An assembly works trains and employs people who lift parts by hand all day, usually in twos: one carries and raises the heavy piece, the other crouches beside it to guide and fasten. It needs a matched pair of worn aids. One is a full-body powered exoskeleton for the lifter. The other is a lighter leg frame for the helper, which must work without charging.

The lifter must walk, stoop and squat in the frame. Standing, the weight of load and frame should reach the floor without resting on the wearer. If power fails, the load must stay up. Either hand must be able to stop the machine while holding a load, and a helper must be able to stop it too. The wearer must be able to free both hands from the frame without power. A raised load must not swing inward and press a hand against the frame. The halls are dry but dusty.

The full frame is worn with its own laced work boots, size 43, whose solid rubber heels are 84 mm wide and 30 mm high and may be altered. The helper's boots may not be.

A small machine shop with a sewing room makes the pairs. It has no moulds or press tools, and welds steel only.

| Need | Target or limit |
|---|---|
| Pairs a year | 60 |
| Load on the full frame | 10 kg in each hand at arm's length |
| Lifting height, 1.8 m wearer | at least 1,750 mm |
| Speed of that lift at the shoulder | at least 75°/s |
| Work on one charge, lifting a tenth of the time | 1 h |
| Full frame fits | thigh 400 to 470, shank 380 to 440, waist 900 to 1,050 mm |
| Hip and knee bend, both frames | at least 105° |
| Light frame's help at each knee, bent 60 to 105° | at least 10 N m |
| Full frame's width, arms hanging | at most 800 mm |
| Mass without boots | full 14 kg, light 4 kg |

# The design

**What the load asks of the arm**

I begin with 10 kg held straight out. With the shoulder 282 mm above the elbow and the grip 331 mm below it, 98 N × 0.613 m is 60 N m. The arm's own weight brings that to about 64. The elbow sees 98 × 0.331 = 32 N m. A long-armed wearer, set to 312 and 353 mm, asks about 69 and 35.

A spring can't do this. One that balances 10 kg would drive an empty arm upward with 60 N m. So shoulders and elbows get motors.

Hips and knees are tempting too, but the bought parts of one drive weigh 0.53 kg. Four more would add 2.1 kg before any housing, to a frame that I expect near 12 kg, and break the 14 kg limit. The legs therefore stay unpowered: they follow the wearer, and carry weight when straight.

**One drive, used four times**

I choose a 45 mm outrunner, good for 9 A continuously, and a size 20 strain wave gear of 160:1. On the gear alone the motor would need about 25 A for 64 N m. A 45:15 toothed belt ahead of it makes 480:1. Then 0.0258 N m/A × 480 × 0.62 gives 7.7 N m/A, so the shoulder takes 8.3 A and the elbow 4.6 A. The shoulder's 85 N m peak takes 11 A, and the gear allows 120 N m.

The belt also folds the drive. Motor and brake in line behind the gear would make a box at least 74 mm deep; beside it they fit in 60. Over the shoulder boxes the frame is then 2 × (212 + 102 − 15 + 60) = 718 mm wide.

A spring-applied brake of 0.2 N m on the motor holds 0.2 × 480 = 96 N m at the joint without power, against 69 at worst. Strain gauges on the base's rib feel which way the wearer pushes, and the motor follows.

Base and output shaft are 7075, gear housing and motor plate 6061. The shaft is turned and drilled, the others are milled. Inside corners keep radii that a cutter can leave. The cover is printed in PA12 and squeezes a foam gasket against dust. Four screws release it, and the board and brake are then in reach, with the belt beneath them. The motor slides 1 mm each way to tension the belt.

**Shoulders that swing, and lock for a lift**

Behind each flexion drive are two free pivots, one for swing and one for spreading the arm. Both use a 15 mm steel pin in composite bushes. Full reach bends the pin with about 85 N m. Bored 8 mm, its section modulus is 305 mm³, so the stress is 279 MPa. I use 42CrMo4 at 34 HRC.

A free spreading pivot lets a raised load fall inward. A motor there would add mass for a movement that the wearer makes easily, so a sprung 6 mm bolt locks the arm 12 to 15° out for a lift. A load overhead turns the pivot with about 21 N m; at 30 mm that is 0.7 kN on the bolt. Until its switch shows it home, that arm's drives give 8 N m at most.

The upper arm is a 20 × 10 mm bar of 7075. I size it for a load held out to the side: about 52 N m on the 15 mm left beside a tapped hole is 208 MPa, or 229 with the longest arm, and slightly more with the arm's weight.

**A back that lengthens**

A stooping back grows longer, and a rigid spine would drag the belt up. I use a 30 mm tube in a 35 mm slider, both 7075, with PTFE liners and 60 mm of travel. Upright, an acetal key stands on the end of its slot and passes the load down. Both arms at full reach bend the spine with 170 N m, which is just under 150 MPa in the plain 2 mm wall. Beside the key's slot I estimate 217, still to be tested.

The shop can't weld aluminium, so tubes are bonded into milled tees and heads and secured with cross pins or screws. A bent yoke carries the load round to the hips.

**Legs that lock by standing**

Each hip has three free axes. The knee goes 3° past centre, where a standing load presses it on its stop. A 120 N m push on that stop is 3.6 kN at 33 mm, or 36 MPa on a 10 × 10 mm land. A 300 N gas spring helps to straighten it.

Thigh and shank are 6061 telescopes with holes every 12 mm. They set from 382 to 490 and from 366 to 450 mm, and still overlap by at least 61 mm at their longest. A ball joint at the ankle leads to a steel bracket on two 10 mm pins right through the boot heel. Screws into the rubber alone would hold poorly.

**The helper's frame**

This one is steel, because the shop can weld it: mostly 14 mm tube with 1.2 mm wall, laser-cut lugs, TIG welds and powder coat. The hoops keep straight ends for the bender's clamp.

A torsion spring at the knee that gives 10 N m at 60° would push with 17.5 at 105°. A 160 N gas strut outside the leg, whose line passes behind the knee's axis, is more even: its lever is 69 mm at 60°, 80 at 90° and 77 at 105°. Standing, the lever shrinks to 14 mm, or 2 N m. In a stride the knee bends further, and the wearer must push against more. The frame hangs from a belt on ball joints, and webbing holds the boots undrilled. A shoulder harness is sewn to the belt, and elastic cords run from its back to wraps on the wrists.

**Stopping, and getting out**

Three latching stops lie in series: one under each thumb and one on the controller for a helper. Any of them drops the relay and the brakes' supply, and switches off the motor bridges. The shoulder and elbow drives then stay where they are, since the brakes have no hand release. So each forearm cuff comes off instead. A cord on the palm draws a detent pin, the cuff and glove leave the rod, and the glove's plug parts at 15 N.

**Cables and order of work**

A 5 mm cable takes power, data and the stop loop to each shoulder box and on to the elbow box. A 2.5 mm lead goes from there to the glove. The loop behind the shoulder box has 160 mm for a need of 145, the coil below it 290 for 240, and the bight at the elbow 230 for 165. The 22.2 V, 3 Ah pack clicks into a cradle on the back plate.

Yoke, spine and shoulder bar come first. Then follow controller and battery; belt and vest; the arms, whose drives are each built up on their base; and the legs from the hip down. The light frame is welded and coated before its bushes and cuffs go in.

**Check against the brief**

- Load: met by calculation, but a standard arm already asks the full 64 N m that the shoulder is rated for. The longest arm's 69 is above that and within the 85 peak, for short lifts. Fatigue at the arm bar's holes and the spine's slot must still be worked out.
- Height: met. The shoulder axis stands at about 1,490 mm, and with the upper arm raised to 130°, the forearm upright and the spreading lock in, the grip is near 1,960.
- Speed: about 85°/s with the arm's 7.5 A limit, and 79 with the longest arm. Below 21 V the latter falls under 75, and a moving elbow shares the current, so the limit and the 15 A supply must be raised. To be tested, also on a low pack and with both joints moving.
- One charge: on the last tenth the drives only lower, so 2.7 Ah ÷ (0.7 A + a tenth of 15 A) is 1.2 h. For 1 h, 0.5 A is left for the higher limit and for moving the arms between lifts. To be tested; if they draw more, the pack must grow.
- Fit: met; the belt sets from 885 to 1,090 mm.
- Hip and knee bend: met at 120°. In a deep squat the lifter must hold the arms clear of the thighs.
- Walk, stoop and squat: the free legs and the spine's 60 mm allow for them, but wearers must show it, with the hip locks in.
- Making: no mould, press tool or aluminium weld is needed. The hours for 60 pairs a year aren't worked out.
- Light knee: met without charging at the strut's nominal 160 N, 11 N m at 60° and more up to 105°. A cold or worn strut must still give 145 N, or a stronger one is needed; to be measured.
- Width: met, 718 mm with upright upper arms and the hands ahead of the thigh rods; at 6° of spread the elbow boxes reach about 800.
- Mass: to be weighed. I budgeted 15.8 kg for the pair, with 9.5 for the full frame, 3.6 for the light one and 2.7 of boots. Brakes and strong links bring the full frame to about 12.2 and the light one is near 3.2. Both limits hold for what is drawn, but the full frame's budget doesn't, and its hip and swing locks still have to be added.
- Power failure: met at rest, 96 N m against 69. Catching a moving load is to be tested.
- Stops and release: provided; to be tried on wearers.
- Weight to the floor: missed in part. With the knees on their stops the vertical load goes down the legs to the heels. In a squat the wearer's legs carry most of it. The free hips also leave the forward moment of a load at arm's length to the wearer's trunk, so heavy pieces should be carried close. Each hip needs a flexion lock that takes both longest arms' 2 × 69 = 138 N m down to the knee stop, because one leg bears it all in a step, with turning and spreading pivots, thigh tubes and yoke to match. All this, with the swing locks named below, must fit in the 1.8 kg still free, and the release for a step has to be tested. Even then the free ankles leave the wearer to balance the load over the feet.
- Hand against frame: missed in part. With the lock in and the arm swung ahead or outward, the hand passes outside the hip. Unlocked, or swung inward, it can still touch the rod beside the thigh. Bare, its 10 mm would press the hand along one hard line, so 8 mm of foam is glued round its outer half, down to the knee spring's collar; beside the hip fork there is room for only a third of the way round. The foam goes on once the thigh is set, cut to length, and a new setting needs a new piece. Below the collar the rod's end is still bare, for 26 mm as drawn and 110 at the shortest setting, and must be covered too. How hard a swinging 10 kg still presses the hand has to be tested before release. Holding the hand further out would break the 800 mm width, and a stop would take away the inward swing, which both hands need to hold a narrow piece. So each swing pivot needs a lock that holds it at any angle while the hand bears a load; it isn't designed yet.
- Dust: the drive boxes are closed. Open slots over the controller's buzzer would let dust fall on the board, so a 0.2 mm polyester foil is glued under them by its edge; the buzzer's loudness behind it is to be tested. The controller's lid still needs a gasket, which isn't in the model.

I haven't drawn the hip and swing locks, the stronger parts around them, the lid's gasket or the foam on the thigh rods' lower ends in the model that follows. Nobody should work in the full frame until these are built in, and they, the foam on the thigh rods and the buzzer behind its foil have been tried.

design.py (build123d, millimetres) builds the pieces and their assembly, and ends with product, the parts list, where each made piece names the folder of its shop programs. Its other words: bodies: what moves as one, the first standing still; joins: how the copies of a body hold; joints: a tree, each at 0 in the pose drawn; stops: copies that meet at the end of a range; loops: pins that close a linkage; couples: gears, screws, belts and cables; springs: their two ends; cables: drawn only; order: each copy with the way it comes from, and how far; show: about six seconds of the product at work; stands: false if it is held, hung or bolted down; mounted: what a wall, door or bench holds; bends: pressed aside as the other moves; carries: the load of its use; yearly: how many are made in a year; spec: the ratings, loads, sizes and flows of such a product; drives: what moves each axis; tools: tool points with their payload; tolerances: datums, sizes and fits that matter, by piece. Part 1 of 5:

FILE: design.py
"""A pair of body-worn lifting aids: the full-body frame with driven shoulders and elbows, and the light frame with sprung knees."""

import math
from collections import defaultdict, namedtuple
from contextlib import contextmanager
from functools import cache

from build123d import *


# Limbs are drawn for the wearer's left: x outward, y to the back, z up.
X, Y, Z = Vector(1, 0, 0), Vector(0, 1, 0), Vector(0, 0, 1)
UP, DOWN = (Align.CENTER, Align.CENTER, Align.MIN), (Align.CENTER, Align.CENTER, Align.MAX)
CUT = Mode.SUBTRACT

# A hole from its mouth: kind is drill, ream or tap; lead is the chamfer or countersink, across.
Bore = namedtuple("Bore", "at along d depth kind blind lead pitch", defaults=("drill", False, 0, 0))
# A bent strip: its middle runs through corners (x, y, radius, lower edge, upper edge); corner rounds its ends.
Strip = namedtuple("Strip", "t path corner holes", defaults=(0, ()))
# A strip rolled into a ring, or an arc of so many degrees, about z, with its gap toward +x.
Ring = namedtuple("Ring", "t d length holes arc", defaults=((), 0))
# A tube along the corners of its centre line.
Tube = namedtuple("Tube", "d wall path radius holes", defaults=(0, ()))

# ---------------------------------------------------------------- sizes

# Ranges, from upright standing with hanging arms
SPINE_TRAVEL = 60
SWING, ABDUCTION, FLEXION, ELBOW = (-20, 90), (0, 80), (-30, 130), (0, 130)
HIP_TURN, HIP_SPREAD, HIP_FLEXION, KNEE = (-10, 45), (-10, 30), (-20, 120), (0, 120)
KNEE_PAST = 3  # the full frame's knee goes so far past centre, where a standing load presses it on its stop
ANKLE_PITCH, BALL_TILT = 30, 14

PAYLOAD, SHOULDER_TORQUE, ELBOW_TORQUE = 10, (64, 85), (35, 45)  # kg a hand; N m, rated and peak

FULL_STANCE, LIGHT_STANCE = ((4, 55, 1044), -14, -1.7), ((-467, -133, 988), -3, -1.5)
ARM_POSE = {"left": (5.5, 3, -2, 48), "right": (-6, 6, -16, 54)}  # swing, abduction, flexion, elbow
LEG_POSE = {"left": (20, 1.5, 17.5), "right": (35, 2.5, -11.5)}  # turn, spread, flexion; the knee sets the sole on the floor
LIGHT_POSE = {"left": (4, 7, 13, 7), "right": (-5, 0.3, -4, 12)}  # likewise, and how far the toes point out
HARNESS_LEAN = 8

# Standard parts
PITCH = {3: 0.5, 4: 0.7, 5: 0.8, 6: 1, 8: 1.25}
CLEAR = {3: 3.4, 4: 4.5, 5: 5.5, 6: 6.6}
CAP_HEAD = {3: (5.5, 3, 2.5), 4: (7, 4, 3), 5: (8.5, 5, 4), 8: (13, 8, 6)}  # ISO 4762: across, high, key
BUTTON_HEAD = {3: (5.7, 1.65, 2), 4: (7.6, 2.2, 2.5), 5: (9.5, 2.75, 3)}  # ISO 7380
LOCKNUT = {4: (7, 3.2, 5), 5: (8, 4.7, 6.2), 6: (10, 5.2, 7)}  # ISO 10511: flats, hexagon, over all
SHOULDER_SCREW = {6: (5, 9.5, 10, 4.5, 3), 8: (6, 11, 13, 5.5, 4), 10: (8, 13, 16, 7, 5)}  # ISO 7379: thread, its length, head, high, key
LEAD = 0.4  # lead-in chamfers
EDGE_BREAK = 0.3  # chamfers on the cut edges of pieces that are too large to tumble
TIGHT = 0.02  # holes for m6 dowels are reamed so much under size
GLUE = 0.1  # play of a tube in its bonded socket
WEB, CANVAS, QUILT, FOAM = 1.5, 3, 5, 8  # webbing or hook tape, stiffened cloth, quilted cloth, padding
SPACER_D = {4: 7, 5: 8}  # screws clamp through these spacers, not through the cloth
CLOTH_HOLE = {d: spacer + 0.4 for d, spacer in SPACER_D.items()}
HEAD_WELL = 14  # in the padding, so that a screw's head lies 4.8 under its face

# Tubes and telescopes
BIG_TUBE, TUBE, THIN_TUBE, TUBE_WALL = 25, 20, 14, 2
INDEX_STEP, INDEX_HOLE, INDEX_THREAD = 12, 5.2, 9
LINER_L, LINER_PLAY = 20, 0.3  # slit PTFE liners, with play for tube as drawn

# Clevis joints of hip and knee: an 8 mm pin; the hip has a stop pin in a curved slot
EYE_R, TONGUE, FORK_GAP, FORK_W = 15, 10, 12.2, 25
STOP_PIN, BIG_STOP, STOP_PLAY, STOP_R = 4, 6, 0.2, 10.5
THROAT, SOCKET_FLOOR, SOCKET_END, SOCKET_PIN = 28, 32, 58, 46
CRANK = (9, -15.6)  # the knee spring's pin, behind and below the axis
# The knee's tongue has a nose and a spur, which land on the fork's front and back between THROAT and FORK_BLOCK: 120 N m is 3.6 kN and 36 MPa.
FORK_BLOCK, NOSE_T = 38, 9

# Swivel of the hip: a 10 mm pin in two bushes
SWIVEL_R, SWIVEL_T, SWIVEL_STOP_R, SWIVEL_SLOT = 17, 17.8, 12, 5
HEAD_H, HEAD_FLOOR, HEAD_END, HEAD_PIN = 25, 22, 50, 37
SWIVEL_DROP = HEAD_H / 2 + 1

PIVOT_D, PIVOT_R, PIVOT_BOSS, PIVOT_STOP_R, PIVOT_NOTCH = 15, 18, 16, 15, 6

# Back frame, about the middle of the pelvis
SPINE_Y, BAR_Z, SWING_X, HIP_X, HIP_Y = 150, 540, 212, 210, 25
TEE_ARM, TEE_H, TEE_STEM, TEE_FLOOR, STEM_FOOT, STEM_FLOOR = 40, 25, 54, 4, 6, 14
TEE_BOLTS = ((-27, 0), (27, 0), (0, 24))  # the last lies 30 deep in the socket, where the tube is hardly bent
# Both arms loaded at full reach bend the spine with 170 N m: 148 MPa in the tube, 217 beside its slot, 134 in the slider, 640 N on each liner.
SPINE_D, SLIDER_D, SLIDER_WALL, SPINE_TOP, SLIDER_FOOT = 30, 35, 1.5, 398, 110
PELVIC_T, NECK_T, PLATE_T = SPINE_D + 5, SLIDER_D + 5, 2
# Upright, the key stands on the lower end of its slot and passes the load to the pelvis; the spine lengthens as the wearer stoops.
KEY_Z, KEY, KEY_PLAY, KEY_BOLT = 244, (29, 12, 32), 0.3, 8
SPINE_SETTINGS = [KEY_Z + INDEX_STEP * k for k in range(-2, 3)]
SPINE_BLOCK_Z, BLOCK_H, BLOCK_FOOT, BLOCK_SCREW = 310, 12, 9, 21.5
SEAT_H, SEAT_HEAD = 22, 4
SPRING = {"wire": 2, "outer": 28, "active_coils": 16, "free_length": 210}  # 0.58 N/mm, 63 N as fitted: it lightens the upper frame of 70 N
SPRING_FOOT, SPRING_TOP = SPINE_TOP + SEAT_HEAD, BAR_Z - STEM_FLOOR - SEAT_H
SPRING_FITTED = SPRING_TOP - SPRING_FOOT
BELT_SCREWS = [(x, z) for x in (-62, 62) for z in (-22, 42)]
VEST_SCREWS = [(-100, 286), (100, 286), (-32, 462), (32, 462)]
PACK_X, PACK_Z, PACK_SCREWS = 72, 360, [(x, y) for x in (-24, 24) for y in (-54, 54)]

# Arms
LINK_T, LINK_OUT, LINK_DROP = 13, 102, 36
HINGE_X, HINGE_Z, BRACKET_T, BRACKET_EYE = 15, 67, 8, (42, 42 + PIVOT_BOSS)  # the abduction hinge, behind the shoulder box
LUG_FRONT = BRACKET_EYE[1] + 1 - SPINE_Y
LINK_CLIP = (42, -38)
# A sprung bolt on the link drops into a slot in the bracket's quadrant, and locks the abduction for a lift: the arm then swings outside the hip,
# and a raised load can't topple. 10 kg overhead turns the hinge with 21 N m, 0.7 kN on the bolt.
LOCKED, LOCK_R, LOCK_ANGLE, LOCK_EAR, QUADRANT_T, QUADRANT_RIM = (12, 15), 30, -10, 9.5, 5, 6
LOCK_BOLT, LOCK_STROKE, LOCK_NOSE, LOCK_D, LOCK_L = 6, 5, 12, 19, 26
LOCK_MIDDLE = sum(LOCKED) / 2
UPPER_ARM, UPPER_ARM_HOLES, ELBOW_SCREWS = 282, range(82, 173, 10), (140, 180)  # sets from 262 to 312
# 10 kg held out to the side bends the upper arm link flatwise with 215 MPa, and the elbow link with 210.
ARM_T, ARM_W, ARM_BACK = 10, 20, -10
ARM_FACE, ARM_X = ARM_BACK - ARM_T, ARM_BACK - ARM_T / 2
LAP_T, LAP_STEP, LIP, LIP_PLAY, ARM_CLIP_Z = 8, 92, 3, 0.06, sum(ELBOW_SCREWS) / 2  # the elbow link's two lips hold the upper arm link's edges
HUB_R, HUB_RECESS, GUARD_R, GUARD_T, EAR_W = 22, 4.2, 37, 1.5, 11  # a link's disc covers the stop slot at every angle
GUARD_BLEND = 25  # the upper arm link's disc runs out into its bar with this radius
FLANGE_PCD, FLANGE_PILOT, FLANGE_PIN = 32, 18, 4
FOREARM, HUB_FLOOR, HUB_END, HUB_PIN = 310, 42, 70, 58
# The wrist lies 274 from the elbow, the grip 331, and the fist ends at 372. With both links at their longest, the full load asks 69 N m of a shoulder, within its peak.
CUFF_Z, CUFF_D, CUFF_T, WRIST_GAP, GRIP, BAND_Z, BAND_W, LEAD_TIES = -254, 92, 2, 20, (-22, 0, -57), 48, 40, (-84, -288)
CUFF_PEGS, CUFF_SETTINGS, EYELET = (16, 104), range(-22, 23, 11), (8, 8.6, 14, 0.5)  # the pegs set the grip from 309 to 353; bore, barrel, rim and its thickness
CUFF_X = CUFF_D / 2 + EYELET[3] + THIN_TUBE / 2
# The band's latch lies behind the arm, between cuff and rod. A pull of 20 mm at its pin frees cuff and glove from the frame, with or without power.
RELEASE_ANGLE = math.degrees(math.acos((CUFF_D / 2 + WEB - THIN_TUBE / 2) / CUFF_X))
RELEASE_AT, RELEASE_SLOT, RELEASE_TOP, RELEASE_T, RELEASE_R = 17.5, 10, 8.8, 5, 5.3
RELEASE_FORK, RELEASE_EYE = (-20, 9.7), 8
DETENT_PIN_D = 5  # pin diameter
DETENT_PIN_GRIP = 30  # grip length, shoulder to ball
DETENT_PIN_TIP = 6  # length past the grip
DETENT_PIN_BALL = 2  # ball diameter
DETENT_PIN_OUT = 0.45  # how far the ball stands out
DETENT_PIN_SHOULDER = 8  # shoulder diameter
DETENT_PIN_ST = 2  # shoulder thickness
DETENT_PIN_TAB = 8  # height of the flattened end above the shoulder
DETENT_PIN_TT = 3  # thickness of the flattened end
DETENT_PIN_EYE = 2.4  # hole for the ring
DETENT_PIN_WIRE = 1.5  # ring wire
DETENT_PIN_RING = 22  # ring, outer diameter
BUS_D, LEAD_D, LOCK_LEAD_D = 5, 2.5, 3

# Drive box, about its output axis, with the base's outer face at x = 0
BOX_W, BOX_TOP, BOX_BOTTOM, BOX_FACET, BOX_R, BOX_SEAM = 60, 87, -38, 17, 4, -11
BOX_D, BOX_WALL, BASE_T, RIB_X, HUB_X, GASKET_W, GASKET_T, GASKET_FITTED = 76, 1.6, 2, 7, ARM_BACK + 0.5, 2.8, 3, 2
ARM_STOP_R, ARM_SLOT = 31.5, 80  # the slot for the links' stop pins reaches so many degrees each way from below
BEARINGS = {"output": (40, 52, 10), "pilot": (8, 12, 3.5), "input": (10, 15, 4)}  # bore, outside, wide
OUTPUT_X, PILOT_X, INPUT_X = -7.5, 4.5, 32.9  # where each bearing begins
# The input shaft's two bearings are pressed on it (k6). Their outer rings slide into their seats, between two shoulders that leave the shaft its end play.
JOURNAL_PRESS, SEAT_PLAY, END_PLAY = 0.005, 0.01, 0.2
PILOT_SEAT, INPUT_SEAT = (BEARINGS[size][1] + SEAT_PLAY for size in ("pilot", "input"))
OUTPUT_END, RING_SHOULDER = OUTPUT_X + BEARINGS["output"][2], BEARINGS["output"][0] / 2 + 1.5
REDUCTION, SPLINE_D, SPLINE_W, SPLINE_PCD, SPLINE_N, CUP_D, CUP_DEEP = 160, 70, 7.5, 62, 12, 50.8, 21.3  # strain wave set, size 20
CUP_BOSS, CUP_BOSS_T, CUP_BORE, CUP_PCD, CUP_N, WAVE_BORE, WAVE_HUB, WAVE_W, WAVE_L = 32, 4.3, 16, 24, 8, 9, 21, 7.2, 12.2
CUP_X, HOUSING_X, HOUSING_R, SPIGOT_D, RIM_H, MOTOR_PLATE_T, SPOT_FACE = 4, 9.5, 36, 55, 2, 3, 1.3
SPLINE_X = CUP_X + CUP_DEEP
MOTOR_X = SPLINE_X + SPLINE_W
PLATE_TOP = MOTOR_X + MOTOR_PLATE_T
MOTOR_D, MOTOR_L, MOTOR_PCD, MOTOR_SHAFT, MOTOR_Z, MOTOR_SLIDE = 45, 25, 25, 5, 61.32, 1
BELT_PITCH, BELT_TEETH, BELT_W, BELT_X, PULLEY_TEETH, PULLEY_W = 3, 72, 6, 41.3, (45, 15), 6.4  # HTD 216-3M
BELT_BACK_T, BELT_LAND, BELT_TOOTH = 0.8, 0.38, ((-1, 0), (-0.5, 1.1), (0.5, 1.1), (1, 0))  # about the pitch line; straight flanks
BOARD_X, MAGNET_X, COVER_SEAT, SENSOR_D, SENSOR_FOOT = 47.5, 41.7, 55, 5, -7
BRAKE_X, BRAKE_D, BRAKE_L, BRAKE_FLANGE, BRAKE_EAR, BRAKE_HUB, HUB_PLAY = 46, 35, 12, 1.5, 21.5, 7, 0.025
NECK_W, GAUGE, GAUGE_AT = 34, (5, 6, 0.3), (13.5, 38)  # the base's rib, through which the joint's torque passes
MOUNT_R, MOUNT_PIN = 16, 5  # the pad stays 25 from a link at the end of its range, ISO 13854
MOUNT_HOLES, MOUNT_PINS = [(y, HINGE_Z + z) for y in (-8, 8) for z in (-8, 8)], [(0, HINGE_Z + z) for z in (-11.5, 11.5)]
BOARD_HOLES = [(y, z) for z in (-20, 28) for y in (-22, 22)]
BRAKE_POSTS = [(s * BRAKE_EAR, MOTOR_Z) for s in (-1, 1)]
COVER_POSTS = [(s * BRAKE_EAR, 72) for s in (-1, 1)]  # the cover's other two screws are the board's lower ones
GLAND_Y, GLAND_Z, OUTLET_X = 24, 41, 50
BOARD_T, DRIVER_BOARD = 1.6, ((27, -25), (34.5, -17.5), (34.5, 47), (17, 47), (12, 42))  # half its outline
DRIVER_PLUGS = {"bus in": (26, 47), "motor": (-26, 47), "bus out": (0, -2), "signals in": (28.5, 22), "signals out": (-11.7, -16), "brake": (-29.5, 22), "hall": (28, 21), "gauges": (-28.5, 21)}  # their mouths
UNDER_BOARD = ("hall", "gauges")

# Controller and battery
CASE, CASE_WALL, CASE_SCREWS = (88, 136, 42), 2, [(x, y) for x in (-39, 39) for y in (-63, 63)]
MAIN_BOARD, MAIN_BOARD_AT, MAIN_HOLES = (76, 80), (0, 10, 7), [(x, y) for x in (-33, 33) for y in (-35, 35)]
MAIN_PLUGS = {"left": (-9, 27), "right": (9, 27), "left signals": (-18, 35), "right signals": (4, 35), "battery": (29, 0), "stop": (18, -28), "switch": (-10, -28), "left lock": (-23, 27), "right lock": (20.5, 35)}
CASE_GLANDS, CASE_GLAND_Z, PLUG_H = {"left": -22, "right": 0, "battery": 22}, 33, 20  # a mated XT30 leaves 13 under the lid for its wires
LOCK_GLAND_Z, BUZZER_AT, SOUND_SLOT, SOUND_STEP, SOUND_SLOTS = 15, (28.5, -16), (16, 3), 4.5, 7
CASE_PORT_Z, STOP_X, ROCKER_X = 19, 18, -10
LATCH_W, LATCH_T, LATCH_ROOT, LATCH_HOOK, LATCH_TAB = 14, 3.5, 22, 2, 12  # 5 N/mm at the hook; a thumb frees it with 7 N
BATTERY, VOLTS, XT30, XT30_AT = (72, 118, 24), 22.2, (10.2, 15.6, 5.2), (-20, 61, 12)

# Legs
SPREAD_DROP, CROSS = 48, 44
THIGH, THIGH_SETTINGS, SHANK, SHANK_SETTINGS = 466, range(382, 491, INDEX_STEP), 402, range(366, 451, INDEX_STEP)
THIGH_INNER, THIGH_OUTER, THIGH_INDEX, STAY_COLLAR = 256, 296, 261, 122  # the first from the hip, the others from the knee
SHANK_OUTER, SHANK_INDEX, SHANK_ROD, ROD_END_SEAT = 178, 125, 333, 26
ROD_SLOT = 4.8  # the rod's top straddles the fork's cross pin at the two shortest settings
STAY_D, STAY, STAY_L, COLLAR_T, COLLAR_H, COLLAR_FACE, COLLAR_SCREW = 10, (28, -40), 366, 12, 18, 16, 21
STAY_GUARD = (-22, -55, -337)  # heights of the foam on the stay's outside, from the hip; its top part is narrower, to pass the hip fork when the thigh is raised and spread
STAY_RELIEF_X, STAY_RELIEF_Z, DOWEL_LAND = 12.8, (7, 31), (2.5, 22.5)  # in the hip fork's outer side: its floor; its foot and top; the corner of the land under the turn's stop pin
KNEE_SPRING_Y, SLEEVE = -21, (8.3, 6.4)
ANKLE_H, BOOT_X, HEEL_R, HEEL_Y, HEEL_T = 105, -60, 42, 25, 3
HEEL_SCREWS, HEEL_SCREW_Z = (-9, 11), 17
HEEL_PIN = 10  # two pins go right through the heel, one each side of the ankle: 290 N presses the rubber with 1 MPa at most
BOSS_FACE = -15  # plate that carries a rod end, from the ball's middle
PAD_T, PATCH_T, PAD_PIN_HEAD, PAD_PIN_FLAT, PAD_PIN_SCREWS = 4, 2, 13, 3, (38, 47)
CUFF_STRIPS, BACK_STRIP_T = {"Thigh": (6, 20, 52), "Shin": (5, 22, 43)}, 3  # thick, high at the collar, radius; each yields at 390 N on its pad
# Front pads: middle x and y, half the flat, radius, wrap, edges from the pin; then the strap's edges and its back
PADS = {"Thigh": (-100, -88, 28, 62, 50, (-85, 62), (-66, -16), 75), "Shin": (-76, -62, 25, 32, 55, (-95, 112), (45, 83), 58)}

# Vest and belt
VEST_HALF, VEST_FRONT, VEST_R, VEST_T = 162, -140, 90, 1.5
VEST_BACK = SPINE_Y - NECK_T / 2 - PLATE_T - VEST_T
CHEST_Z, WAIST_Z, BELT_Z, SHOULDER_TOP, PANEL_Z, BRACE_X = 278, 121, -22, 498, (268, 410), 62
BELT_HALF, BELT_FRONT, BELT_R = 184, -130, 103
BELT_BACK = SPINE_Y - PELVIC_T / 2 - PLATE_T
MID = QUILT / 2
STRAP_SLOPE = ((-45, SHOULDER_TOP - MID), (VEST_FRONT + CANVAS + MID, 420))
CAP_T, CAP_R, CAP_HALF, CAP_DEEP, CAP_Z, CAP_TURN = 1, 52, 60, 98, (62, 330), 60  # three panels, whose mitred seams meet CAP_TURN inside the crown
GLOVE_POD, GLOVE_SOCKET, HAND_STOP = (-20, -47, -62), (-20, -43.5, -45), (-76, 8, -62)
POUCH, POUCH_T = (95, 42, 138), 1
BUCKLES = {50: (57, 10, 78, 51, 4.6, 5, 1.8, 9), 38: (43.5, 8.5, 63, 41, 4, 4, 1.5, 7.5)}  # wide, thick, long, socket, slot, bar, wall, mouth
LADDER = (20, 4, 4, 8.8)  # ladder lock: its webbing, slot, bar, and how high the webbing passes over it
LAP, FOLD, HUMP = WEB + 0.5, 2.3, (8, 3)  # from one layer of webbing to the next; its tightest fold; its run and rise over a slider's middle bar
SEWN_WRAP, TAIL_WRAP = 30, 45  # how far a girth's ends follow its bend: 75 of seam, and a free tail of 110
BELT_GAP, KEEPER_W, BRACE_SLIDER_Z = 132, 12, 184  # the hip belt draws in until its pads meet, and so sets from 885 to 1090 inside
CORD_SLIDER_Y, CORD_LOOP_Y, BOOT_LOCK_X = -16, -46, 130

# Light version
LIGHT_HIP_X, LIGHT_BELT_Y, LIGHT_BELT_Z, LIGHT_BELT_R, LIGHT_BUCKLE_Z, HANGER_SCREW = 174, 106, 58, 78, 82, 14
LIGHT_BELT_X, CHEST_BUCKLE = LIGHT_HIP_X + BOSS_FACE - HEEL_T, (0, -103.5, 268)
FRAME_WALL, KNEE_CENTRE, LIGHT_ANKLE, SMALL_BOOT = 1.2, Vector(-69, 0, -436), Vector(0, 15, -470), 0.92
UPPER_HOOP, LOWER_HOOP = (84, 115, 66, 31), (79, 100, 60, -32)  # half width, reach, radius, rise; straights for the bender's clamp
LUG_T, LUG_R, LUG_SHOULDER, LUG_END, TANG = 4, 12, 20, 32, 5.2
# A saddle on each end of the lower hoop lands on the upper lug's two ears: 40 N m is 0.8 kN and 16 MPa on each.
SADDLE_W, SADDLE_H, SADDLE_FOOT = 18, 8.5, 1
STEM_END, STRUT_X, STRUT_Z, ANCHOR, RIGGER_Z = -75, 40, -100, (17, -78), -108
BRACE_D, BRACE_TOP, STUD_SPACERS, THIGH_STUD, SHIN_STUD_Z = 8, -116, {"Thigh cuff": 10, "Shin cuff": 16}, (-100, -256), -162
STUD_ARM_D, STUD_ARM_WALL = 10, 1.5  # the strut's 106 N on the thigh cuff bends it with 57 MPa at the weld
STUD_WASHER, STUD_HEAD, KNEE_PAD, KNEE_PAD_SEAT = 1.2, 1, (60, 10), (32, 6)
GAS_SPRINGS = {"Knee spring": (145, 40, 6, 15, 70, 6.1, 12, 6, 16), "Strut": (418, 150, 8, 18, 220, 8.1, 15, 9.6, 20)}  # long, stroke, rod, tube, body, pin, eye, thick, end


def polar(r, angle):
    return r * math.cos(math.radians(angle)), r * math.sin(math.radians(angle))


def swung(points, angle, at=(0, 0)):
    """Points or a strip's corners, turned by an angle and then moved."""
    c, s = polar(1, angle)
    return [(at[0] + c * x - s * y, at[1] + s * x + c * y, *rest) for x, y, *rest in points]


def bolt_circle(pcd, count, start=0):
    return [polar(pcd / 2, start + 360 * k / count) for k in range(count)]


def stop_pins(ends):
    """The angles of a link's pins that meet the two ends of the base's slot at the ends of its range."""
    return sorted({ends[1] - 90 - ARM_SLOT, ends[0] - 90 + ARM_SLOT})


def tapped(at, along, d, depth, blind=False, pitch=0):
    return Bore(at, along, d, depth, "tap", blind, 0, pitch or PITCH[d])


def reamed(at, along, d, depth, blind=False):
    return Bore(at, along, d, depth, "ream", blind, d + 2 * LEAD)


def across(at, along, d, width):
    """A hole right through a tube or block of that width, about a point in its middle."""
    return Bore(Vector(at) - along * (width / 2), along, d, width)


def straight(d, wall, start, end, holes=()):
    return Tube(d, wall, ((0, 0, start), (0, 0, end)), 0, holes)


Run = namedtuple("Run", "at way s length angle radius axis")  # a straight (angle 0) or a bend, s from the start


def runs(corners, radii):
    """The straights and bends of a line through rounded corners, and how far along it each corner lies."""
    points = [Vector(c) for c in corners]
    ways = [(b - a).normalized() for a, b in zip(points, points[1:])]
    found, marks, here, s = [], [0], points[0], 0
    for point, before, after, radius in zip(points[1:], ways, ways[1:], radii):
        if not radius:
            marks.append(s + (point - here).length)
            continue
        angle = before.get_angle(after)
        lead, arc = radius * math.tan(math.radians(angle / 2)), radius * math.radians(angle)
        length = (point - here).dot(before) - lead
        found += [Run(here, before, s, length, 0, 0, None), Run(point - before * lead, before, s + length, arc, angle, radius, before.cross(after).normalized())]
        marks.append(s + length + arc / 2)
        here, s = point + after * lead, s + length + arc
    found.append(Run(here, ways[-1], s, (points[-1] - here).length, 0, 0, None))
    return found, [*marks, s + found[-1].length]


def bend_axis(run):
    return Axis(run.at + run.axis.cross(run.way) * run.radius, run.axis)


def hoop_point(hoop, x, reach):
    forward, up = polar(reach, hoop[3])
    return Vector(x, -forward, up)


def hoop_tube(hoop):
    half, reach, radius, _ = hoop
    return Tube(THIN_TUBE, FRAME_WALL, ((LUG_SHOULDER, -half, 0), (reach, -half, 0), (reach, half, 0), (LUG_SHOULDER, half, 0)), radius)


def both_sides(half, other=None):
    """A strip's corners on the +x side, and on round the other side."""
    return [*half, *((-x, *rest) for x, *rest in reversed(other or half))]


def turned_back(x, top, pitch=0):
    """Corners (x, y, radius) of webbing that lies on y = 0, from where its end lies doubled.
    It goes round a bar to be sewn; or, with a pitch, up a buckle's inner slot and down its outer one, where the pull locks the free tail under the lip."""
    twice = WEB / 2 + LAP
    over = ((x, twice, FOLD), (x, top, FOLD)) if pitch else ((x + 16, twice, 4), (x + 8, top, 4))
    return [(u, -h, r) for u, h, r in (*over, (x - pitch, top, FOLD), (x - pitch, WEB / 2, FOLD))]


def webbing(corners, width, z=0):
    return [(*corner, z - width / 2, z + width / 2) for corner in corners]


def buckle_end(width, y, z, free):
    """Webbing on a face at y that is sewn to a buckle's socket, or runs free through its plug."""
    _, thick, long, _, slot, bar, _, _ = BUCKLES[width]
    return webbing(swung(turned_back(long / 2 - bar - slot / 2, thick + (WEB if free else 0.5), (slot + bar) * free), 0, (0, y)), width, z)


def girth_end(free, x, y, radius, z, drop=0, wrap=0):
    """An end of a 50 mm girth from its tip: it lies on its own strap, which from x on bends with that radius and drops so far in 45 degrees."""
    wrap = wrap or (TAIL_WRAP if free else SEWN_WRAP)
    lead, lies = (radius + LAP) * math.tan(math.radians(wrap / 2)), y - WEB / 2 - LAP
    dx, dy = polar(lead + 4, wrap)
    corners = (((x + lead + dx, lies + dy, 0), wrap), ((x + lead, lies, radius + LAP), wrap / 2), ((x - 1, lies, 0), 0))
    return [webbing([corner], 50, z - drop * turn / 45)[0] for corner, turn in corners] + buckle_end(50, y, z, free)


def slider_loop(start, slider, fold, tip, gap, closed):
    """A 25 mm strap that is sewn on at its start, runs through a three-bar slider, round what it holds and back through the slider to a free tail."""
    (run, rise), once, twice = HUMP, WEB / 2, WEB / 2 + LAP
    hump = lambda h: [(slider + run, h, 4), (slider, h + rise, 4), (slider - run, h, 4)]
    loop = (fold, once, FOLD), (fold, once + WEB + gap, FOLD), (closed - 9, once + WEB + gap, 4), (closed, twice, 4)
    return Strip(WEB, webbing(((start, once, 0), *hump(once), *loop, *hump(twice)[::-1], (tip, twice, 0)), 25), 1)


def boot_loop(free, *corners):
    """Half the loop round a light boot, from one ladder lock to the other."""
    width, slot, bar, top = LADDER
    end = [(56, -WEB / 2 - LAP, 0), *turned_back(1.5 * slot + bar, top, slot + bar)] if free else [(-u, *rest) for u, *rest in ((46, -WEB / 2 - LAP, 0), *turned_back(slot / 2, top))]
    half = [*swung(end, 180, (BOOT_LOCK_X, corners[0][1] - WEB / 2)), *corners]
    return Strip(WEB, webbing([(x, s * y, r) for s in (1, -1) for x, y, r in half[::s]], width))


def meet(one, other, radius):
    """The corner of two straights, each given by its distance from the origin and the angle at which it faces."""
    (d, a), (e, b) = one, other
    c, s = polar(1, b - a)
    return swung([(d, (e - d * c) / s, radius)], a)[0]


def cuff_closure():
    """The band that ties the forearm cuff to its rod, and the hook tape that laps on it. Each is sewn to one half of the latch."""
    inner, outer, rod = CUFF_D / 2 + WEB / 2, CUFF_D / 2 + 1.5 * WEB, (THIN_TUBE + WEB) / 2
    front, over = -math.degrees(math.acos((inner - rod) / CUFF_X)), (outer - WEB / 2 + RELEASE_TOP, RELEASE_ANGLE)
    folds = lambda s: swung([(d, s * RELEASE_SLOT - RELEASE_AT, FOLD) for d in (outer, over[0])], RELEASE_ANGLE)
    round_cuff = lambda r, *angles: [(*polar(r, angles[0]), 0), *(meet((r, a), (r, b), r - 1.4) for a, b in zip(angles, angles[1:]))]
    past_rod, down = (polar(CUFF_X, -15)[0] + rod + LAP, -15), (outer + LAP + 0.3, RELEASE_ANGLE + 28)
    band = [*round_cuff(inner, 120, 200, 280, front), meet((inner, front), (outer, RELEASE_ANGLE), rod), *folds(-1),
            meet(over, past_rod, FOLD), meet(past_rod, (inner + LAP, front), rod + LAP), (*polar(inner + LAP, front), 0)]
    tab = [*round_cuff(outer, 280, 200, 120, RELEASE_ANGLE), *folds(1), meet(over, down, 4), *round_cuff(down[0], 120, down[1])[::-1]]
    return Strip(WEB, webbing(band, BAND_W)), Strip(WEB, webbing(tab, BAND_W))


def girth_strap(front, side, back):
    x, y0, y1, radius = VEST_HALF + WEB / 2, VEST_FRONT - WEB / 2, VEST_BACK - WEB / 2, VEST_R + WEB / 2
    half = (x - radius - 1, y0, 0, front - 25, front + 25), (x, y0, radius, side - 25, side + 25), (x, y1, VEST_R, back - 25, back + 25)
    return Strip(WEB, both_sides(*((*girth_end(free, x - radius, VEST_FRONT, radius, front, front - side), *half) for free in (True, False))))


def belt_tail():
    """The hip belt's short end: round the socket's bar, and sewn to the belt through both layers."""
    x, radius, wrap = BELT_HALF - BELT_R, BELT_R + (CANVAS + WEB) / 2, 14
    under = girth_end(False, x, BELT_FRONT + LAP, radius - LAP, 0, wrap=wrap)[1::-1]
    return Strip(WEB, (*girth_end(False, x, BELT_FRONT, radius, 0, wrap=wrap), *under))


def belt_strap():
    """The hip belt's long end: sewn to the belt's side, free round its bend, and through the plug."""
    x, radius = BELT_HALF + (CANVAS + WEB) / 2, BELT_R - 9
    return Strip(WEB, (*girth_end(True, x - radius, BELT_FRONT, radius, 0), *webbing(((x, BELT_FRONT - WEB / 2, radius), (x, BELT_BACK - BELT_R, 0)), 50)))


def light_belt():
    x, y, edges = LIGHT_BELT_X - WEB / 2, LIGHT_BELT_Y - WEB / 2, (LIGHT_BELT_Z - 25, LIGHT_BELT_Z + 25)
    half = (x - LIGHT_BELT_R - 1, -y, 0, LIGHT_BUCKLE_Z - 25, LIGHT_BUCKLE_Z + 25), (x, -y, LIGHT_BELT_R, *edges), (x, y, LIGHT_BELT_R, *edges)
    ends = [(*girth_end(free, x - LIGHT_BELT_R, WEB - LIGHT_BELT_Y, LIGHT_BELT_R, LIGHT_BUCKLE_Z, LIGHT_BUCKLE_Z - LIGHT_BELT_Z), *half) for free in (False, True)]
    return Strip(WEB, both_sides(*ends), 0, [across((s * x, at, LIGHT_BELT_Z), X, CLOTH_HOLE[4], WEB) for s in (1, -1) for at in (-HANGER_SCREW, HANGER_SCREW)])


def front_pad(name):
    _, _, flat, radius, wrap, (low, high), _, _ = PADS[name]
    lead = radius * math.tan(math.radians(wrap / 2))
    dx, dy = polar(lead + 22, wrap)
    return Strip(PAD_T, both_sides(((flat + lead + dx, dy, 0, low + 18, high - 4), (flat + lead, 0, radius, low, high))), 16, (across((0, 0, 0), Y, 14, PAD_T),))


def closure(start, turn, back, radius, edges):
    """A loop of two halves, each sewn on at one end: loop-faced webbing, and the hook tape that laps on it round one corner."""
    side = lambda s: ((s * start[0], start[1], 0, *edges), *([(s * turn[0], turn[1], 12, *edges)] if turn[0] != start[0] else []))
    strap = (*side(1), (turn[0], back - WEB, radius, *edges), (WEB - turn[0], back - WEB, radius - WEB, *edges), (WEB - turn[0], turn[1] + 8, 0, *edges))
    return Strip(WEB, strap), Strip(WEB, (*side(-1), (-turn[0], back, radius, *edges), (turn[0] - radius, back, 0, *edges)), 3)


def leg_closure(name):
    _, y, flat, radius, wrap, _, edges, back = PADS[name]
    inset = (PAD_T + WEB) / 2
    start = Vector(flat, radius) + Vector(polar(radius - inset, wrap - 90)) + Vector(polar(2, wrap))
    turn = start + Vector(polar(17, wrap))
    return closure(tuple(start), tuple(turn), back - y, turn.X - 8, edges)


def cap_panel(low, high, tip, *flap):
    """A panel of the shoulder cap, from x = tip round the crown and back. An edge that is None is mitred."""
    centre, mitre = Vector(CAP_TURN - CAP_R, CAP_HALF - CAP_R), math.tan(math.radians(22.5))
    corners = [(*tuple(centre + Vector(polar((CAP_R - CAP_T / 2) / math.cos(math.radians(15)), a)))[:2], 40) for a in (75, 45, 15)]
    half = [*flap, (tip, CAP_HALF - CAP_T / 2, 40 * len(flap)), *corners]
    return Strip(CAP_T, [(x, s * y, r, -mitre * max(x, 0) if low is None else low, mitre * max(x, 0) if high is None else high) for s in (1, -1) for x, y, r in half[::s]])


def cuff_bracket(name):
    (x, y), (thick, high, radius) = PADS[name][:2], CUFF_STRIPS[name]
    side, front, edges = COLLAR_FACE + thick / 2, y - PAD_T / 2 - PATCH_T - PAD_PIN_HEAD / 2 - PAD_PIN_FLAT - thick / 2, (-high / 2, high / 2)
    holes = [across((side, at, 0), X, d, thick) for at, d in ((COLLAR_SCREW, CLEAR[4]), (0, CLEAR[5]), (-COLLAR_SCREW, CLEAR[4]))]
    holes += [across((x + at, front, 0), Y, CLEAR[3], thick) for at in PAD_PIN_SCREWS]
    return Strip(thick, ((side, 28, 0, *edges), (side, front, radius, *edges), (x + 32.5, front, 0, -6, 6)), 4, holes)


def back_strip():
    side, back, edges = COLLAR_FACE + CUFF_STRIPS["Thigh"][0] + BACK_STRIP_T / 2, PADS["Thigh"][-1] + 10, (-COLLAR_H / 2, COLLAR_H / 2)
    holes = [across((side, at, 0), X, d, BACK_STRIP_T) for at, d in ((COLLAR_SCREW, CLEAR[4]), (0, CLEAR[5]))]
    return Strip(BACK_STRIP_T, ((side, -9, 0, *edges), (side, back, 52, *edges), (-70, back, 0, *edges)), 6, holes)


def lining(strip, t):
    """The strip of that thickness that lies on the inside of another."""
    gap, corners = (strip.t + t) / 2, [Vector(c[:2]) for c in strip.path]
    inward = [Z.cross(b - a).normalized() for a, b in zip(corners, corners[1:])]
    moved = [p + (a + b) * (gap / (1 + a.dot(b))) for p, a, b in zip(corners, inward[:1] + inward, inward + inward[-1:])]
    return Strip(t, [(p.X, p.Y, r and r - gap, *edges) for p, (_, _, r, *edges) in zip(moved, strip.path)], strip.corner, [h._replace(at=h.at - h.along * t, d=HEAD_WELL) for h in strip.holes])


def other_hand(shape):
    """The strip or tube mirrored in XZ."""
    flip = lambda v: Vector(Vector(v).X, -Vector(v).Y, Vector(v).Z)
    holes = [h._replace(at=flip(h.at), along=flip(h.along)) for h in shape.holes]
    return shape._replace(path=[(x, -y, *rest) for x, y, *rest in shape.path], holes=holes)


HOOP_TOP = KNEE_CENTRE + hoop_point(UPPER_HOOP, 0, UPPER_HOOP[1])
HOOP_FOOT = hoop_point(LOWER_HOOP, 0, LOWER_HOOP[1])
RIGGER_INSET = LOWER_HOOP[2] - polar(LOWER_HOOP[2], 45)[0]
RIGGER_ROOT = hoop_point(LOWER_HOOP, LOWER_HOOP[0] - RIGGER_INSET, LOWER_HOOP[1] - RIGGER_INSET)
RIGGER_X = STRUT_X - KNEE_CENTRE.X - 5 - LUG_T / 2
BOW, BOW_R = ((0, 0, STEM_END), (0, 0, -165), (-6, -58, -228), (HOOP_TOP.X, HOOP_TOP.Y, -285), HOOP_TOP + Z * 3), 42
BOW_BEND = runs(BOW, [BOW_R] * len(BOW))[0][-2]  # the stud arm is coped to the middle of the lowest bend
STUD_ROOT = bend_axis(BOW_BEND).position + BOW_BEND.way.cross(BOW_BEND.axis).rotate(bend_axis(BOW_BEND), BOW_BEND.angle / 2) * BOW_R
STUD_AT = Vector(THIGH_STUD[0], STUD_ROOT.Y, THIGH_STUD[1])
STUD_ARM, STUD_REACH = Plane(STUD_AT, Y.cross(STUD_ROOT - STUD_AT), STUD_ROOT - STUD_AT), (STUD_ROOT - STUD_AT).length
STUD_COPE = STUD_ARM.to_local_coords(STUD_AT + BOW_BEND.way.rotate(bend_axis(BOW_BEND), BOW_BEND.angle / 2))

TUBES = {
    "Yoke arm": Tube(TUBE, 2.5, ((TEE_FLOOR, 0, 0), (HIP_X, 0, 0), (HIP_X, 0, SPINE_Y - HIP_Y - HEAD_FLOOR)), 60, (across((TEE_BOLTS[1][0], 0, 0), Z, INDEX_HOLE, TUBE), across((HIP_X, 0, SPINE_Y - HIP_Y - HEAD_PIN), Y, 4, TUBE))),
    "Spine tube": straight(SPINE_D, TUBE_WALL, STEM_FLOOR, SPINE_TOP, [across((0, 0, TEE_BOLTS[2][1]), Y, INDEX_HOLE, SPINE_D)]),
    "Spine slider": straight(SLIDER_D, SLIDER_WALL, SLIDER_FOOT, BAR_Z - STEM_FLOOR, [across((0, 0, BAR_Z - TEE_BOLTS[2][1]), Y, INDEX_HOLE, SLIDER_D),
                                                                                      *(across((0, 0, z), X, KEY_BOLT + 0.1, SLIDER_D) for z in SPINE_SETTINGS)]),  # the settings lie on the neutral axis
    "Outrigger": straight(TUBE, TUBE_WALL, TEE_FLOOR, SWING_X - HEAD_FLOOR, (across((0, 0, TEE_BOLTS[1][0]), Y, INDEX_HOLE, TUBE), across((0, 0, SWING_X - HEAD_PIN), X, 4, TUBE))),
    "Forearm rod": straight(THIN_TUBE, TUBE_WALL, -FOREARM, -HUB_FLOOR, (across((0, 0, -HUB_PIN), Y, 4, THIN_TUBE), *(across((0, 0, CUFF_Z + z + step), X, 4.2, THIN_TUBE) for z in CUFF_PEGS for step in CUFF_SETTINGS))),
    "Thigh slider": straight(TUBE, TUBE_WALL, -THIGH_INNER, -SOCKET_FLOOR, (across((0, 0, -SOCKET_PIN), Y, 4, TUBE), *(across((0, 0, THIGH_INDEX - s), X, INDEX_HOLE, TUBE) for s in THIGH_SETTINGS))),
    "Thigh tube": straight(BIG_TUBE, TUBE_WALL, SOCKET_FLOOR, THIGH_OUTER, (across((0, 0, SOCKET_PIN), Y, 4, BIG_TUBE), across((0, 0, STAY_COLLAR), X, 4, BIG_TUBE), across((0, 0, THIGH_INDEX), X, INDEX_HOLE, BIG_TUBE))),
    "Shank tube": straight(TUBE, TUBE_WALL, -SHANK_OUTER, -SOCKET_FLOOR, (across((0, 0, -SOCKET_PIN), Y, 4, TUBE), across((0, 0, -SHANK_INDEX), X, INDEX_HOLE, TUBE))),
    "Shank rod": straight(THIN_TUBE, 4, ROD_END_SEAT, SHANK_ROD, (tapped((0, 0, ROD_END_SEAT), Z, 8, 20, True), *(across((0, 0, s - SHANK_INDEX), X, INDEX_HOLE, THIN_TUBE) for s in SHANK_SETTINGS))),
    "Sensor tube": straight(SENSOR_D, 0.6, SENSOR_FOOT, MAGNET_X + 3, [Bore((0, 0, MAGNET_X + 3), -Z, 4.03, 3, "ream", True)]),  # carries the output's magnet through the input shaft
    "Thigh stay": straight(STAY_D, 2, 0, STAY_L),
    "Thigh bow left": Tube(THIN_TUBE, FRAME_WALL, BOW, BOW_R, (across((0, 0, STRUT_Z), X, 8.1, THIN_TUBE), across(HOOP_TOP - Z * 0.25, X, 14.5, 16))),
    "Upper hoop": hoop_tube(UPPER_HOOP),
    "Lower hoop": hoop_tube(LOWER_HOOP),
    "Knee brace": straight(BRACE_D, 1, KNEE_CENTRE.Z + LUG_SHOULDER, BRACE_TOP),
    "Stud arm left": straight(STUD_ARM_D, STUD_ARM_WALL, -7, STUD_REACH, (across((0, 0, 0), Y, CLEAR[5], STUD_ARM_D), across((0, 0, STUD_REACH + 0.2), STUD_COPE, 14.5, 20))),
    "Shin stem": straight(THIN_TUBE, FRAME_WALL, SHIN_STUD_Z - 10, HOOP_FOOT.Z, (across((0, 0, SHIN_STUD_Z), Y, CLEAR[5], THIN_TUBE), across((0, 0, HOOP_FOOT.Z + 0.25), X, 14.5, 16))),
    "Strut rigger left": Tube(THIN_TUBE, FRAME_WALL, (RIGGER_ROOT, (RIGGER_X, -28, RIGGER_Z), (RIGGER_X, 45, RIGGER_Z), (58, 62, RIGGER_Z - 8)), 28, (across(RIGGER_ROOT, hoop_point(LOWER_HOOP, -1, 1).normalized(), 14.5, 24),)),
}

STRIPS = {
    "Thigh bracket": cuff_bracket("Thigh"),
    "Thigh back strip": back_strip(),
    "Shin bracket": cuff_bracket("Shin"),
    "Heel bracket left": Strip(HEEL_T, both_sides(((HEEL_R + HEEL_T / 2, -18, 0, 6, 28), (HEEL_R + HEEL_T / 2, HEEL_Y + HEEL_R + HEEL_T / 2, HEEL_R - 0.5, 6, 28))), 3,
                               [across((s * (HEEL_R + HEEL_T / 2), y, HEEL_SCREW_Z), X, INDEX_HOLE, HEEL_T) for s in (1, -1) for y in HEEL_SCREWS]),
    "Thigh pad": front_pad("Thigh"),
    "Shin pad": front_pad("Shin"),
    "Hip belt": Strip(CANVAS, both_sides(((BELT_GAP / 2, BELT_FRONT + CANVAS / 2, 0, BELT_Z - 25, BELT_Z + 28), (BELT_HALF, BELT_FRONT + CANVAS / 2, BELT_R, -56, 52), (BELT_HALF, BELT_BACK - CANVAS / 2, BELT_R, -48, 66))), 14,
                      [across((x, BELT_BACK - CANVAS / 2, z), Y, d, CANVAS) for spots, d in ((BELT_SCREWS, CLOTH_HOLE[4]), (TEE_BOLTS, 12)) for x, z in spots]),
    "Belt tail": belt_tail(),
    "Belt strap": belt_strap(),
    "Front brace": slider_loop(PANEL_Z[0], BRACE_SLIDER_Z, WAIST_Z - 29, BRACE_SLIDER_Z + 55, 4.7, WAIST_Z + 40),
    "Cord tab": slider_loop(42, CORD_SLIDER_Y, CORD_LOOP_Y, 34, 6.4, CORD_SLIDER_Y - 13),
    "Chest strap": girth_strap(CHEST_Z, CHEST_Z, CHEST_Z - 40),
    "Waist strap": girth_strap(WAIST_Z, WAIST_Z - 26, WAIST_Z + 6),
    "Chest panel": Strip(CANVAS, both_sides(((128, VEST_FRONT + 24, 0, PANEL_Z[0], PANEL_Z[1] - 42), (94, VEST_FRONT + CANVAS / 2, 80, PANEL_Z[0], PANEL_Z[1] - 10), (60, VEST_FRONT + CANVAS / 2, 0, *PANEL_Z))), 10),
    "Shoulder strap left": Strip(QUILT, ((VEST_BACK - MID, 380, 0, 44, 104), (VEST_BACK - MID, SHOULDER_TOP - MID, 60, 72, 132), (*STRAP_SLOPE[0], 45, 92, 152), (*STRAP_SLOPE[1], 30, 46, 98), (STRAP_SLOPE[1][0], 404, 0, 34, 74), (STRAP_SLOPE[1][0], 388, 0, 32, 70)), 8),
    "Collar": Strip(VEST_T, both_sides(((105, -14, 0, 0, 52), (128, 50, 66, 0, 88), (93, 122, 50, 0, 92))), 18),
    "Epaulette": Strip(3, ((0, 1.5, 0, -16, 16), (32, 1.5, 30, -16, 16), (78, -9, 0, -13, 13)), 6),
    "Shoulder cap": cap_panel(CAP_Z[0] - CAP_Z[1] + CAP_TURN, None, 0, (CAP_TURN - CAP_DEEP, CAP_HALF - 2, 0)),  # the panels are drawn and cut to their seam lines
    "Cap gore": cap_panel(None, None, 4),
    "Cap crown": cap_panel(None, CAP_DEEP - CAP_TURN, 0),
    "Pouch": Strip(POUCH_T, [(x, y, r, -POUCH[0] / 2, POUCH[0] / 2) for x, y, r in ((POUCH[1] - 3, POUCH[2] - 14, 0), (POUCH[1] - 3, 1, 9), (POUCH_T / 2, 1, 9), (POUCH_T / 2, POUCH[2] - 1, 9), (POUCH[1] + 5, POUCH[2] - 1, 11), (POUCH[1] + 11, POUCH[2] - 66, 0))], 6),
    "Light belt": light_belt(),
    "Light belt pad": Strip(FOAM, both_sides([(LIGHT_BELT_X - WEB - FOAM / 2, y, r, LIGHT_BELT_Z - 30, LIGHT_BELT_Z + 30) for y, r in ((-26, 0), (LIGHT_BELT_Y - WEB - FOAM / 2, LIGHT_BELT_R - (WEB + FOAM) / 2))]), 10,
                            [across((s * (LIGHT_BELT_X - WEB - FOAM / 2), y, LIGHT_BELT_Z), X, HEAD_WELL, FOAM) for s in (1, -1) for y in (-HANGER_SCREW, HANGER_SCREW)]),
    "Harness strap left": Strip(3, ((LIGHT_BELT_Y - 1.5, 235, 0, 20, 65), (LIGHT_BELT_Y - 1.5, 365, 75, 52, 97), (-102, 365, 72, 70, 115), (-102, 112, 70, 70, 115), (20, 112, 0, 105, 135), (LIGHT_BELT_Y - 1.5, 112, 30, 70, 100), (LIGHT_BELT_Y - 1.5, 185, 0, 40, 70)), 4),
    **{name: Strip(WEB, ((108, -WEB / 2 - LAP, 0, -19, 19), *buckle_end(38, 0, 0, free), (112, -WEB / 2, 0, -19, 19))) for name, free in (("Chest tail", False), ("Sternum strap", True))},
    "Boot riser": Strip(WEB, ((0, WEB / 2, 0, -9, 9), (120, 26, 60, -9, 9), (170, 0, 20, -9, 9), (192, 0, 0, -9, 9))),
    "Boot strap": boot_loop(True, (105, 61, 80), (0, 44, 5)),
    "Ankle strap": boot_loop(False, (200, 61, 22)),
}
STRIPS |= {"Belt lining": lining(STRIPS["Hip belt"], FOAM), "Collar lining": lining(STRIPS["Collar"], 2 * QUILT)}
STRIPS["Cuff band"], STRIPS["Cuff tab"] = cuff_closure()
ARM_STRAP_END = (CAP_HALF - CAP_T - WEB / 2, 76)
for limb, halves in (("Thigh", leg_closure("Thigh")), ("Shin", leg_closure("Shin")), ("Arm", closure(ARM_STRAP_END, ARM_STRAP_END, 122, 32, (-25, 25)))):
    STRIPS[f"{limb} strap"], STRIPS[f"{limb} tab"] = halves
for shapes in (TUBES, STRIPS):
    shapes.update({name.replace("left", "right"): other_hand(shape) for name, shape in shapes.items() if name.endswith("left")})

RINGS = {
    "Forearm cuff": Ring(CUFF_T, CUFF_D, 130, [Bore((0, -CUFF_D / 2, z), Y, EYELET[0], 5) for z in CUFF_PEGS]),  # the cloth stretches over the eyelets' barrels
    "Thigh cuff": Ring(CANVAS, 136, 130, (Bore((-68, 0, 85), X, CLOTH_HOLE[5] + 0.2, 7),)),
    "Thigh cuff strap": Ring(WEB, 139, 38),
    "Shin cuff": Ring(CANVAS, 116, 150, (Bore((-58, 0, 81), X, CLOTH_HOLE[5] + 0.2, 7),)),
    "Shin cuff strap": Ring(WEB, 119, 38),
    "Thigh cuff tab": Ring(WEB, 142, 38, arc=140),  # hook tape, sewn to one end of its strap; the cuff takes 400 to 480 of girth
    "Shin cuff tab": Ring(WEB, 122, 38, arc=140),  # likewise, 340 to 400
    "Thigh cuff lining": Ring(QUILT, 130, 80, arc=80),  # over the stud's head
    "Shin cuff lining": Ring(QUILT, 110, 120, arc=90),
    "Wrist tab": Ring(WEB, 63, 38, arc=130),
    "Strut sleeve": Ring(1, 36, 228),
    "Wrist wrap": Ring(3, 60, 45),
    "Finger loop": Ring(WEB, 21, 12),
    "Stay guard": Ring(FOAM, STAY_D + 2 * FOAM, STAY_GUARD[1] - STAY_GUARD[2], arc=180),  # between the stay and the wearer's hand
    "Stay guard top": Ring(FOAM, STAY_D + 2 * FOAM, STAY_GUARD[0] - STAY_GUARD[1], arc=120),
}


def tee_holes(thick):
    return [across((x, 0, z), Y, INDEX_HOLE, TEE_H if x else thick) for x, z in TEE_BOLTS]


def collar_holes(tube):
    return [Bore((COLLAR_FACE, 0, 0), -X, INDEX_HOLE, COLLAR_FACE), tapped((-tube / 2 - INDEX_THREAD, 0, 0), X, 5, INDEX_THREAD + 1), *(tapped((COLLAR_FACE, y, 0), -X, 4, 10) for y in (-COLLAR_SCREW, COLLAR_SCREW))]


def head_holes(bush):
    return [reamed((0, 0, -HEAD_H / 2), Z, bush, SWIVEL_T), across((-HEAD_PIN, 0, 0), Z, 4, TUBE + 4)]


def link_holes(ends):
    """The stop pins of either arm, and the screws and dowels of the output flange."""
    floor, thick = ARM_FACE + HUB_RECESS, OUTPUT_X - ARM_FACE - HUB_RECESS
    pins = [reamed((ARM_FACE, *polar(ARM_STOP_R, angle)), X, BIG_STOP - TIGHT, ARM_T) for a in stop_pins(ends) for angle in (a, 180 - a)]
    return pins + [Bore((floor, y, z), X, CLEAR[4], thick) for y, z in FLANGE_SCREWS] + [reamed((floor, y, z), X, FLANGE_PIN + TIGHT, thick) for y, z in FLANGE_PINS]


SPLINE_HOLES, CUP_HOLES, MOTOR_HOLES = bolt_circle(SPLINE_PCD, SPLINE_N), bolt_circle(CUP_PCD, CUP_N, 22.5), bolt_circle(MOTOR_PCD, 4)
FLANGE_PINS = bolt_circle(FLANGE_PCD, 2)
FLANGE_SCREWS = [spot for k, spot in enumerate(bolt_circle(FLANGE_PCD, CUP_N)) if k % 4]
SWING_STOP, SPREAD_STOP = polar(PIVOT_STOP_R, -sum(SWING) / 2), polar(STOP_R, 90 + sum(HIP_SPREAD) / 2)  # so that one slot serves both sides
LOCK_AT = Vector(LINK_OUT, LUG_FRONT + SWIVEL_T, -LINK_DROP) + Plane.XZ.from_local_coords(polar(LOCK_R, LOCK_ANGLE))
HOLES = {
    "Pelvic tee": tee_holes(PELVIC_T),
    "Neck tee": tee_holes(NECK_T),
    "Spine block": [tapped((s * BLOCK_SCREW, -NECK_T / 2, 0), Y, 4, BLOCK_FOOT) for s in (1, -1)],
    "Spine key": [across((0, 0, 0), -X, KEY_BOLT + 0.1, KEY[0])],
    "Spring seat": [across((0, 0, TEE_BOLTS[2][1] - STEM_FLOOR), Y, INDEX_HOLE, SPINE_D)],
    "Swing head": head_holes(PIVOT_D + 2),
    "Hip head": head_holes(12),
    "Shoulder link left": [tapped(LOCK_AT - Y * SWIVEL_T, Y, LOCK_NOSE, SWIVEL_T, pitch=1), reamed((0, 0, 0), -Z, PIVOT_D, PIVOT_BOSS), reamed((*SWING_STOP, 0), -Z, BIG_STOP - TIGHT, PIVOT_BOSS), reamed((LINK_OUT, LUG_FRONT, -LINK_DROP), Y, PIVOT_D + 2, SWIVEL_T), tapped((*LINK_CLIP, -LINK_T), Z, 4, LINK_T)],
    "Shoulder bracket left": [reamed((HINGE_X, 0, BRACKET_EYE[1]), -Z, PIVOT_D, PIVOT_BOSS), reamed((HINGE_X - PIVOT_STOP_R, 0, BRACKET_EYE[1]), -Z, BIG_STOP - TIGHT, 11, True)]
    + [Bore((0, z - HINGE_Z, y), -X, CLEAR[5], BRACKET_T) for y, z in MOUNT_HOLES] + [reamed((0, z - HINGE_Z, y), -X, MOUNT_PIN + TIGHT, BRACKET_T) for y, z in MOUNT_PINS],
    "Upper arm link": [tapped((ARM_FACE, 0, -z), X, 5, ARM_T) for z in UPPER_ARM_HOLES] + link_holes(FLEXION),
    "Elbow link": [Bore((0, y, z), -X, CLEAR[5], -ARM_BACK) for y, z in MOUNT_HOLES] + [reamed((0, y, z), -X, MOUNT_PIN + TIGHT, -ARM_BACK) for y, z in MOUNT_PINS]
    + [Bore((ARM_BACK + LAP_T, 0, z), -X, CLEAR[5], LAP_T) for z in ELBOW_SCREWS] + [tapped((ARM_BACK + LAP_T, 0, ARM_CLIP_Z), -X, 4, LAP_T)],
    "Forearm hub": [across((ARM_X, 0, -HUB_PIN), Y, 4, THIN_TUBE + 4), *link_holes(ELBOW)],
    "Drive base": [tapped((RIB_X, y, z), -X, 5, RIB_X) for y, z in MOUNT_HOLES] + [reamed((RIB_X, y, z), -X, MOUNT_PIN - TIGHT, RIB_X) for y, z in MOUNT_PINS]
    + [tapped((RIB_X, y, GLAND_Z), -X, 8, RIB_X, pitch=1) for y in (-GLAND_Y, GLAND_Y)] + [tapped((HOUSING_X, y, z), -X, 3, 5.8, True) for y, z in SPLINE_HOLES],
    "Gear housing": [Bore((SPLINE_X, y, z), -X, CLEAR[3], SPLINE_X - HOUSING_X) for y, z in SPLINE_HOLES],
    "Motor plate": [Bore((PLATE_TOP - SPOT_FACE, y, z), -X, CLEAR[3], MOTOR_PLATE_T - SPOT_FACE) for y, z in SPLINE_HOLES] + [tapped((BOARD_X, y, z), -X, 3, 6, True) for y, z in BOARD_HOLES + COVER_POSTS]
    + [tapped((BRAKE_X, y, z), -X, 3, 6, True) for y, z in BRAKE_POSTS],
    "Output shaft": [tapped((x, y, CUP_X), -Z, 5, CUP_X - OUTPUT_X) for x, y in CUP_HOLES] + [tapped((x, y, OUTPUT_X), Z, 4, CUP_X - OUTPUT_X) for x, y in FLANGE_SCREWS]
    + [reamed((x, y, OUTPUT_X), Z, FLANGE_PIN - TIGHT, 6.5, True) for x, y in FLANGE_PINS] + [reamed((0, 0, PILOT_X - 0.5), -Z, SENSOR_D + 0.03, PILOT_X - 0.5 - SENSOR_FOOT, True)],
    "Hip fork": [reamed((0, -FORK_W / 2, 0), Y, 8.02, FORK_W), reamed((SPREAD_STOP[0], -FORK_W / 2, SPREAD_STOP[1]), Y, STOP_PIN - TIGHT, FORK_W), tapped((0, 0, SPREAD_DROP - SWIVEL_DROP), -Z, 8, 16.5), reamed((SWIVEL_STOP_R, 0, SPREAD_DROP - SWIVEL_DROP), -Z, STOP_PIN - TIGHT, 8, True)],
    "Hip cross": [reamed((TONGUE / 2, 0, 0), -X, 10, TONGUE), reamed((0, TONGUE / 2, CROSS), -Y, 10, TONGUE)],
    "Leg fork": [reamed((FORK_W / 2, 0, 0), -X, 8.02, FORK_W), reamed((FORK_W / 2, 0, -STOP_R), -X, STOP_PIN - TIGHT, FORK_W), across((0, 0, -SOCKET_PIN), Y, 4, TUBE + 4),
                 *(tapped((FORK_W / 2, s * CRANK[0], CRANK[1]), -X, 4, (FORK_W - FORK_GAP) / 2) for s in (1, -1))],
    "Knee tongue": [reamed((TONGUE / 2, 0, 0), -X, 10, TONGUE), Bore((0, -BIG_TUBE / 2 - 2, SOCKET_PIN), Y, 4, BIG_TUBE + 11)],
    "Stay arm": [Bore((STAY[0], 0, s * CRANK[0]), -X, CLEAR[4], STAY[0] - FORK_W / 2) for s in (1, -1)],
    "Stay collar": [across((0, 0, 0), X, 4, BIG_TUBE + 7), tapped((FORK_W / 2, 0, KNEE_SPRING_Y), -X, 4, 10), tapped((STAY[0], 0, STAY[1] - 11), Z, 4, 7)],
    "Thigh collar": collar_holes(BIG_TUBE),
    "Shin collar": collar_holes(TUBE),
    "Pad pin": [tapped((-PAD_PIN_HEAD / 2, 0, 0), X, 5, PAD_PIN_HEAD), *(tapped((PAD_PIN_FLAT, 0, z), -X, 3, PAD_PIN_FLAT + 5) for z in PAD_PIN_SCREWS)],
    "Ball boss": [tapped((0, 0, -6), -Z, 8, 12)],
    "Heel pin": [tapped(Z * (s * HEEL_R), Z * -s, 5, 11, True) for s in (1, -1)],
    "Hip stem": [tapped((0, 0, -ROD_END_SEAT), -Z, 8, 20, True)],
    "Strut boss": [tapped((0, 0, STRUT_X - 5), -Z, 6, 13, True)],
    "Upper lug": [reamed((LUG_T / 2, 0, 0), -X, 6.02, LUG_T)],
    "Lower lug": [reamed((LUG_T / 2, 0, 0), -X, 8, LUG_T)],
}
HOLES |= {name.replace("left", "right"): other_hand(Tube(0, 0, (), 0, holes)).holes for name, holes in HOLES.items() if name.endswith("left")}


# ---------------------------------------------------------------- shared features


def toward(at, z, x=None):
    """The place at a point with z, and x if it matters, along these ways."""
    z = Vector(z).normalized()
    x = Vector(x) if x is not None else X if abs(z.X) < 0.9 else Z
    return Plane(Vector(at), x_dir=x - z * x.dot(z), z_dir=z).location
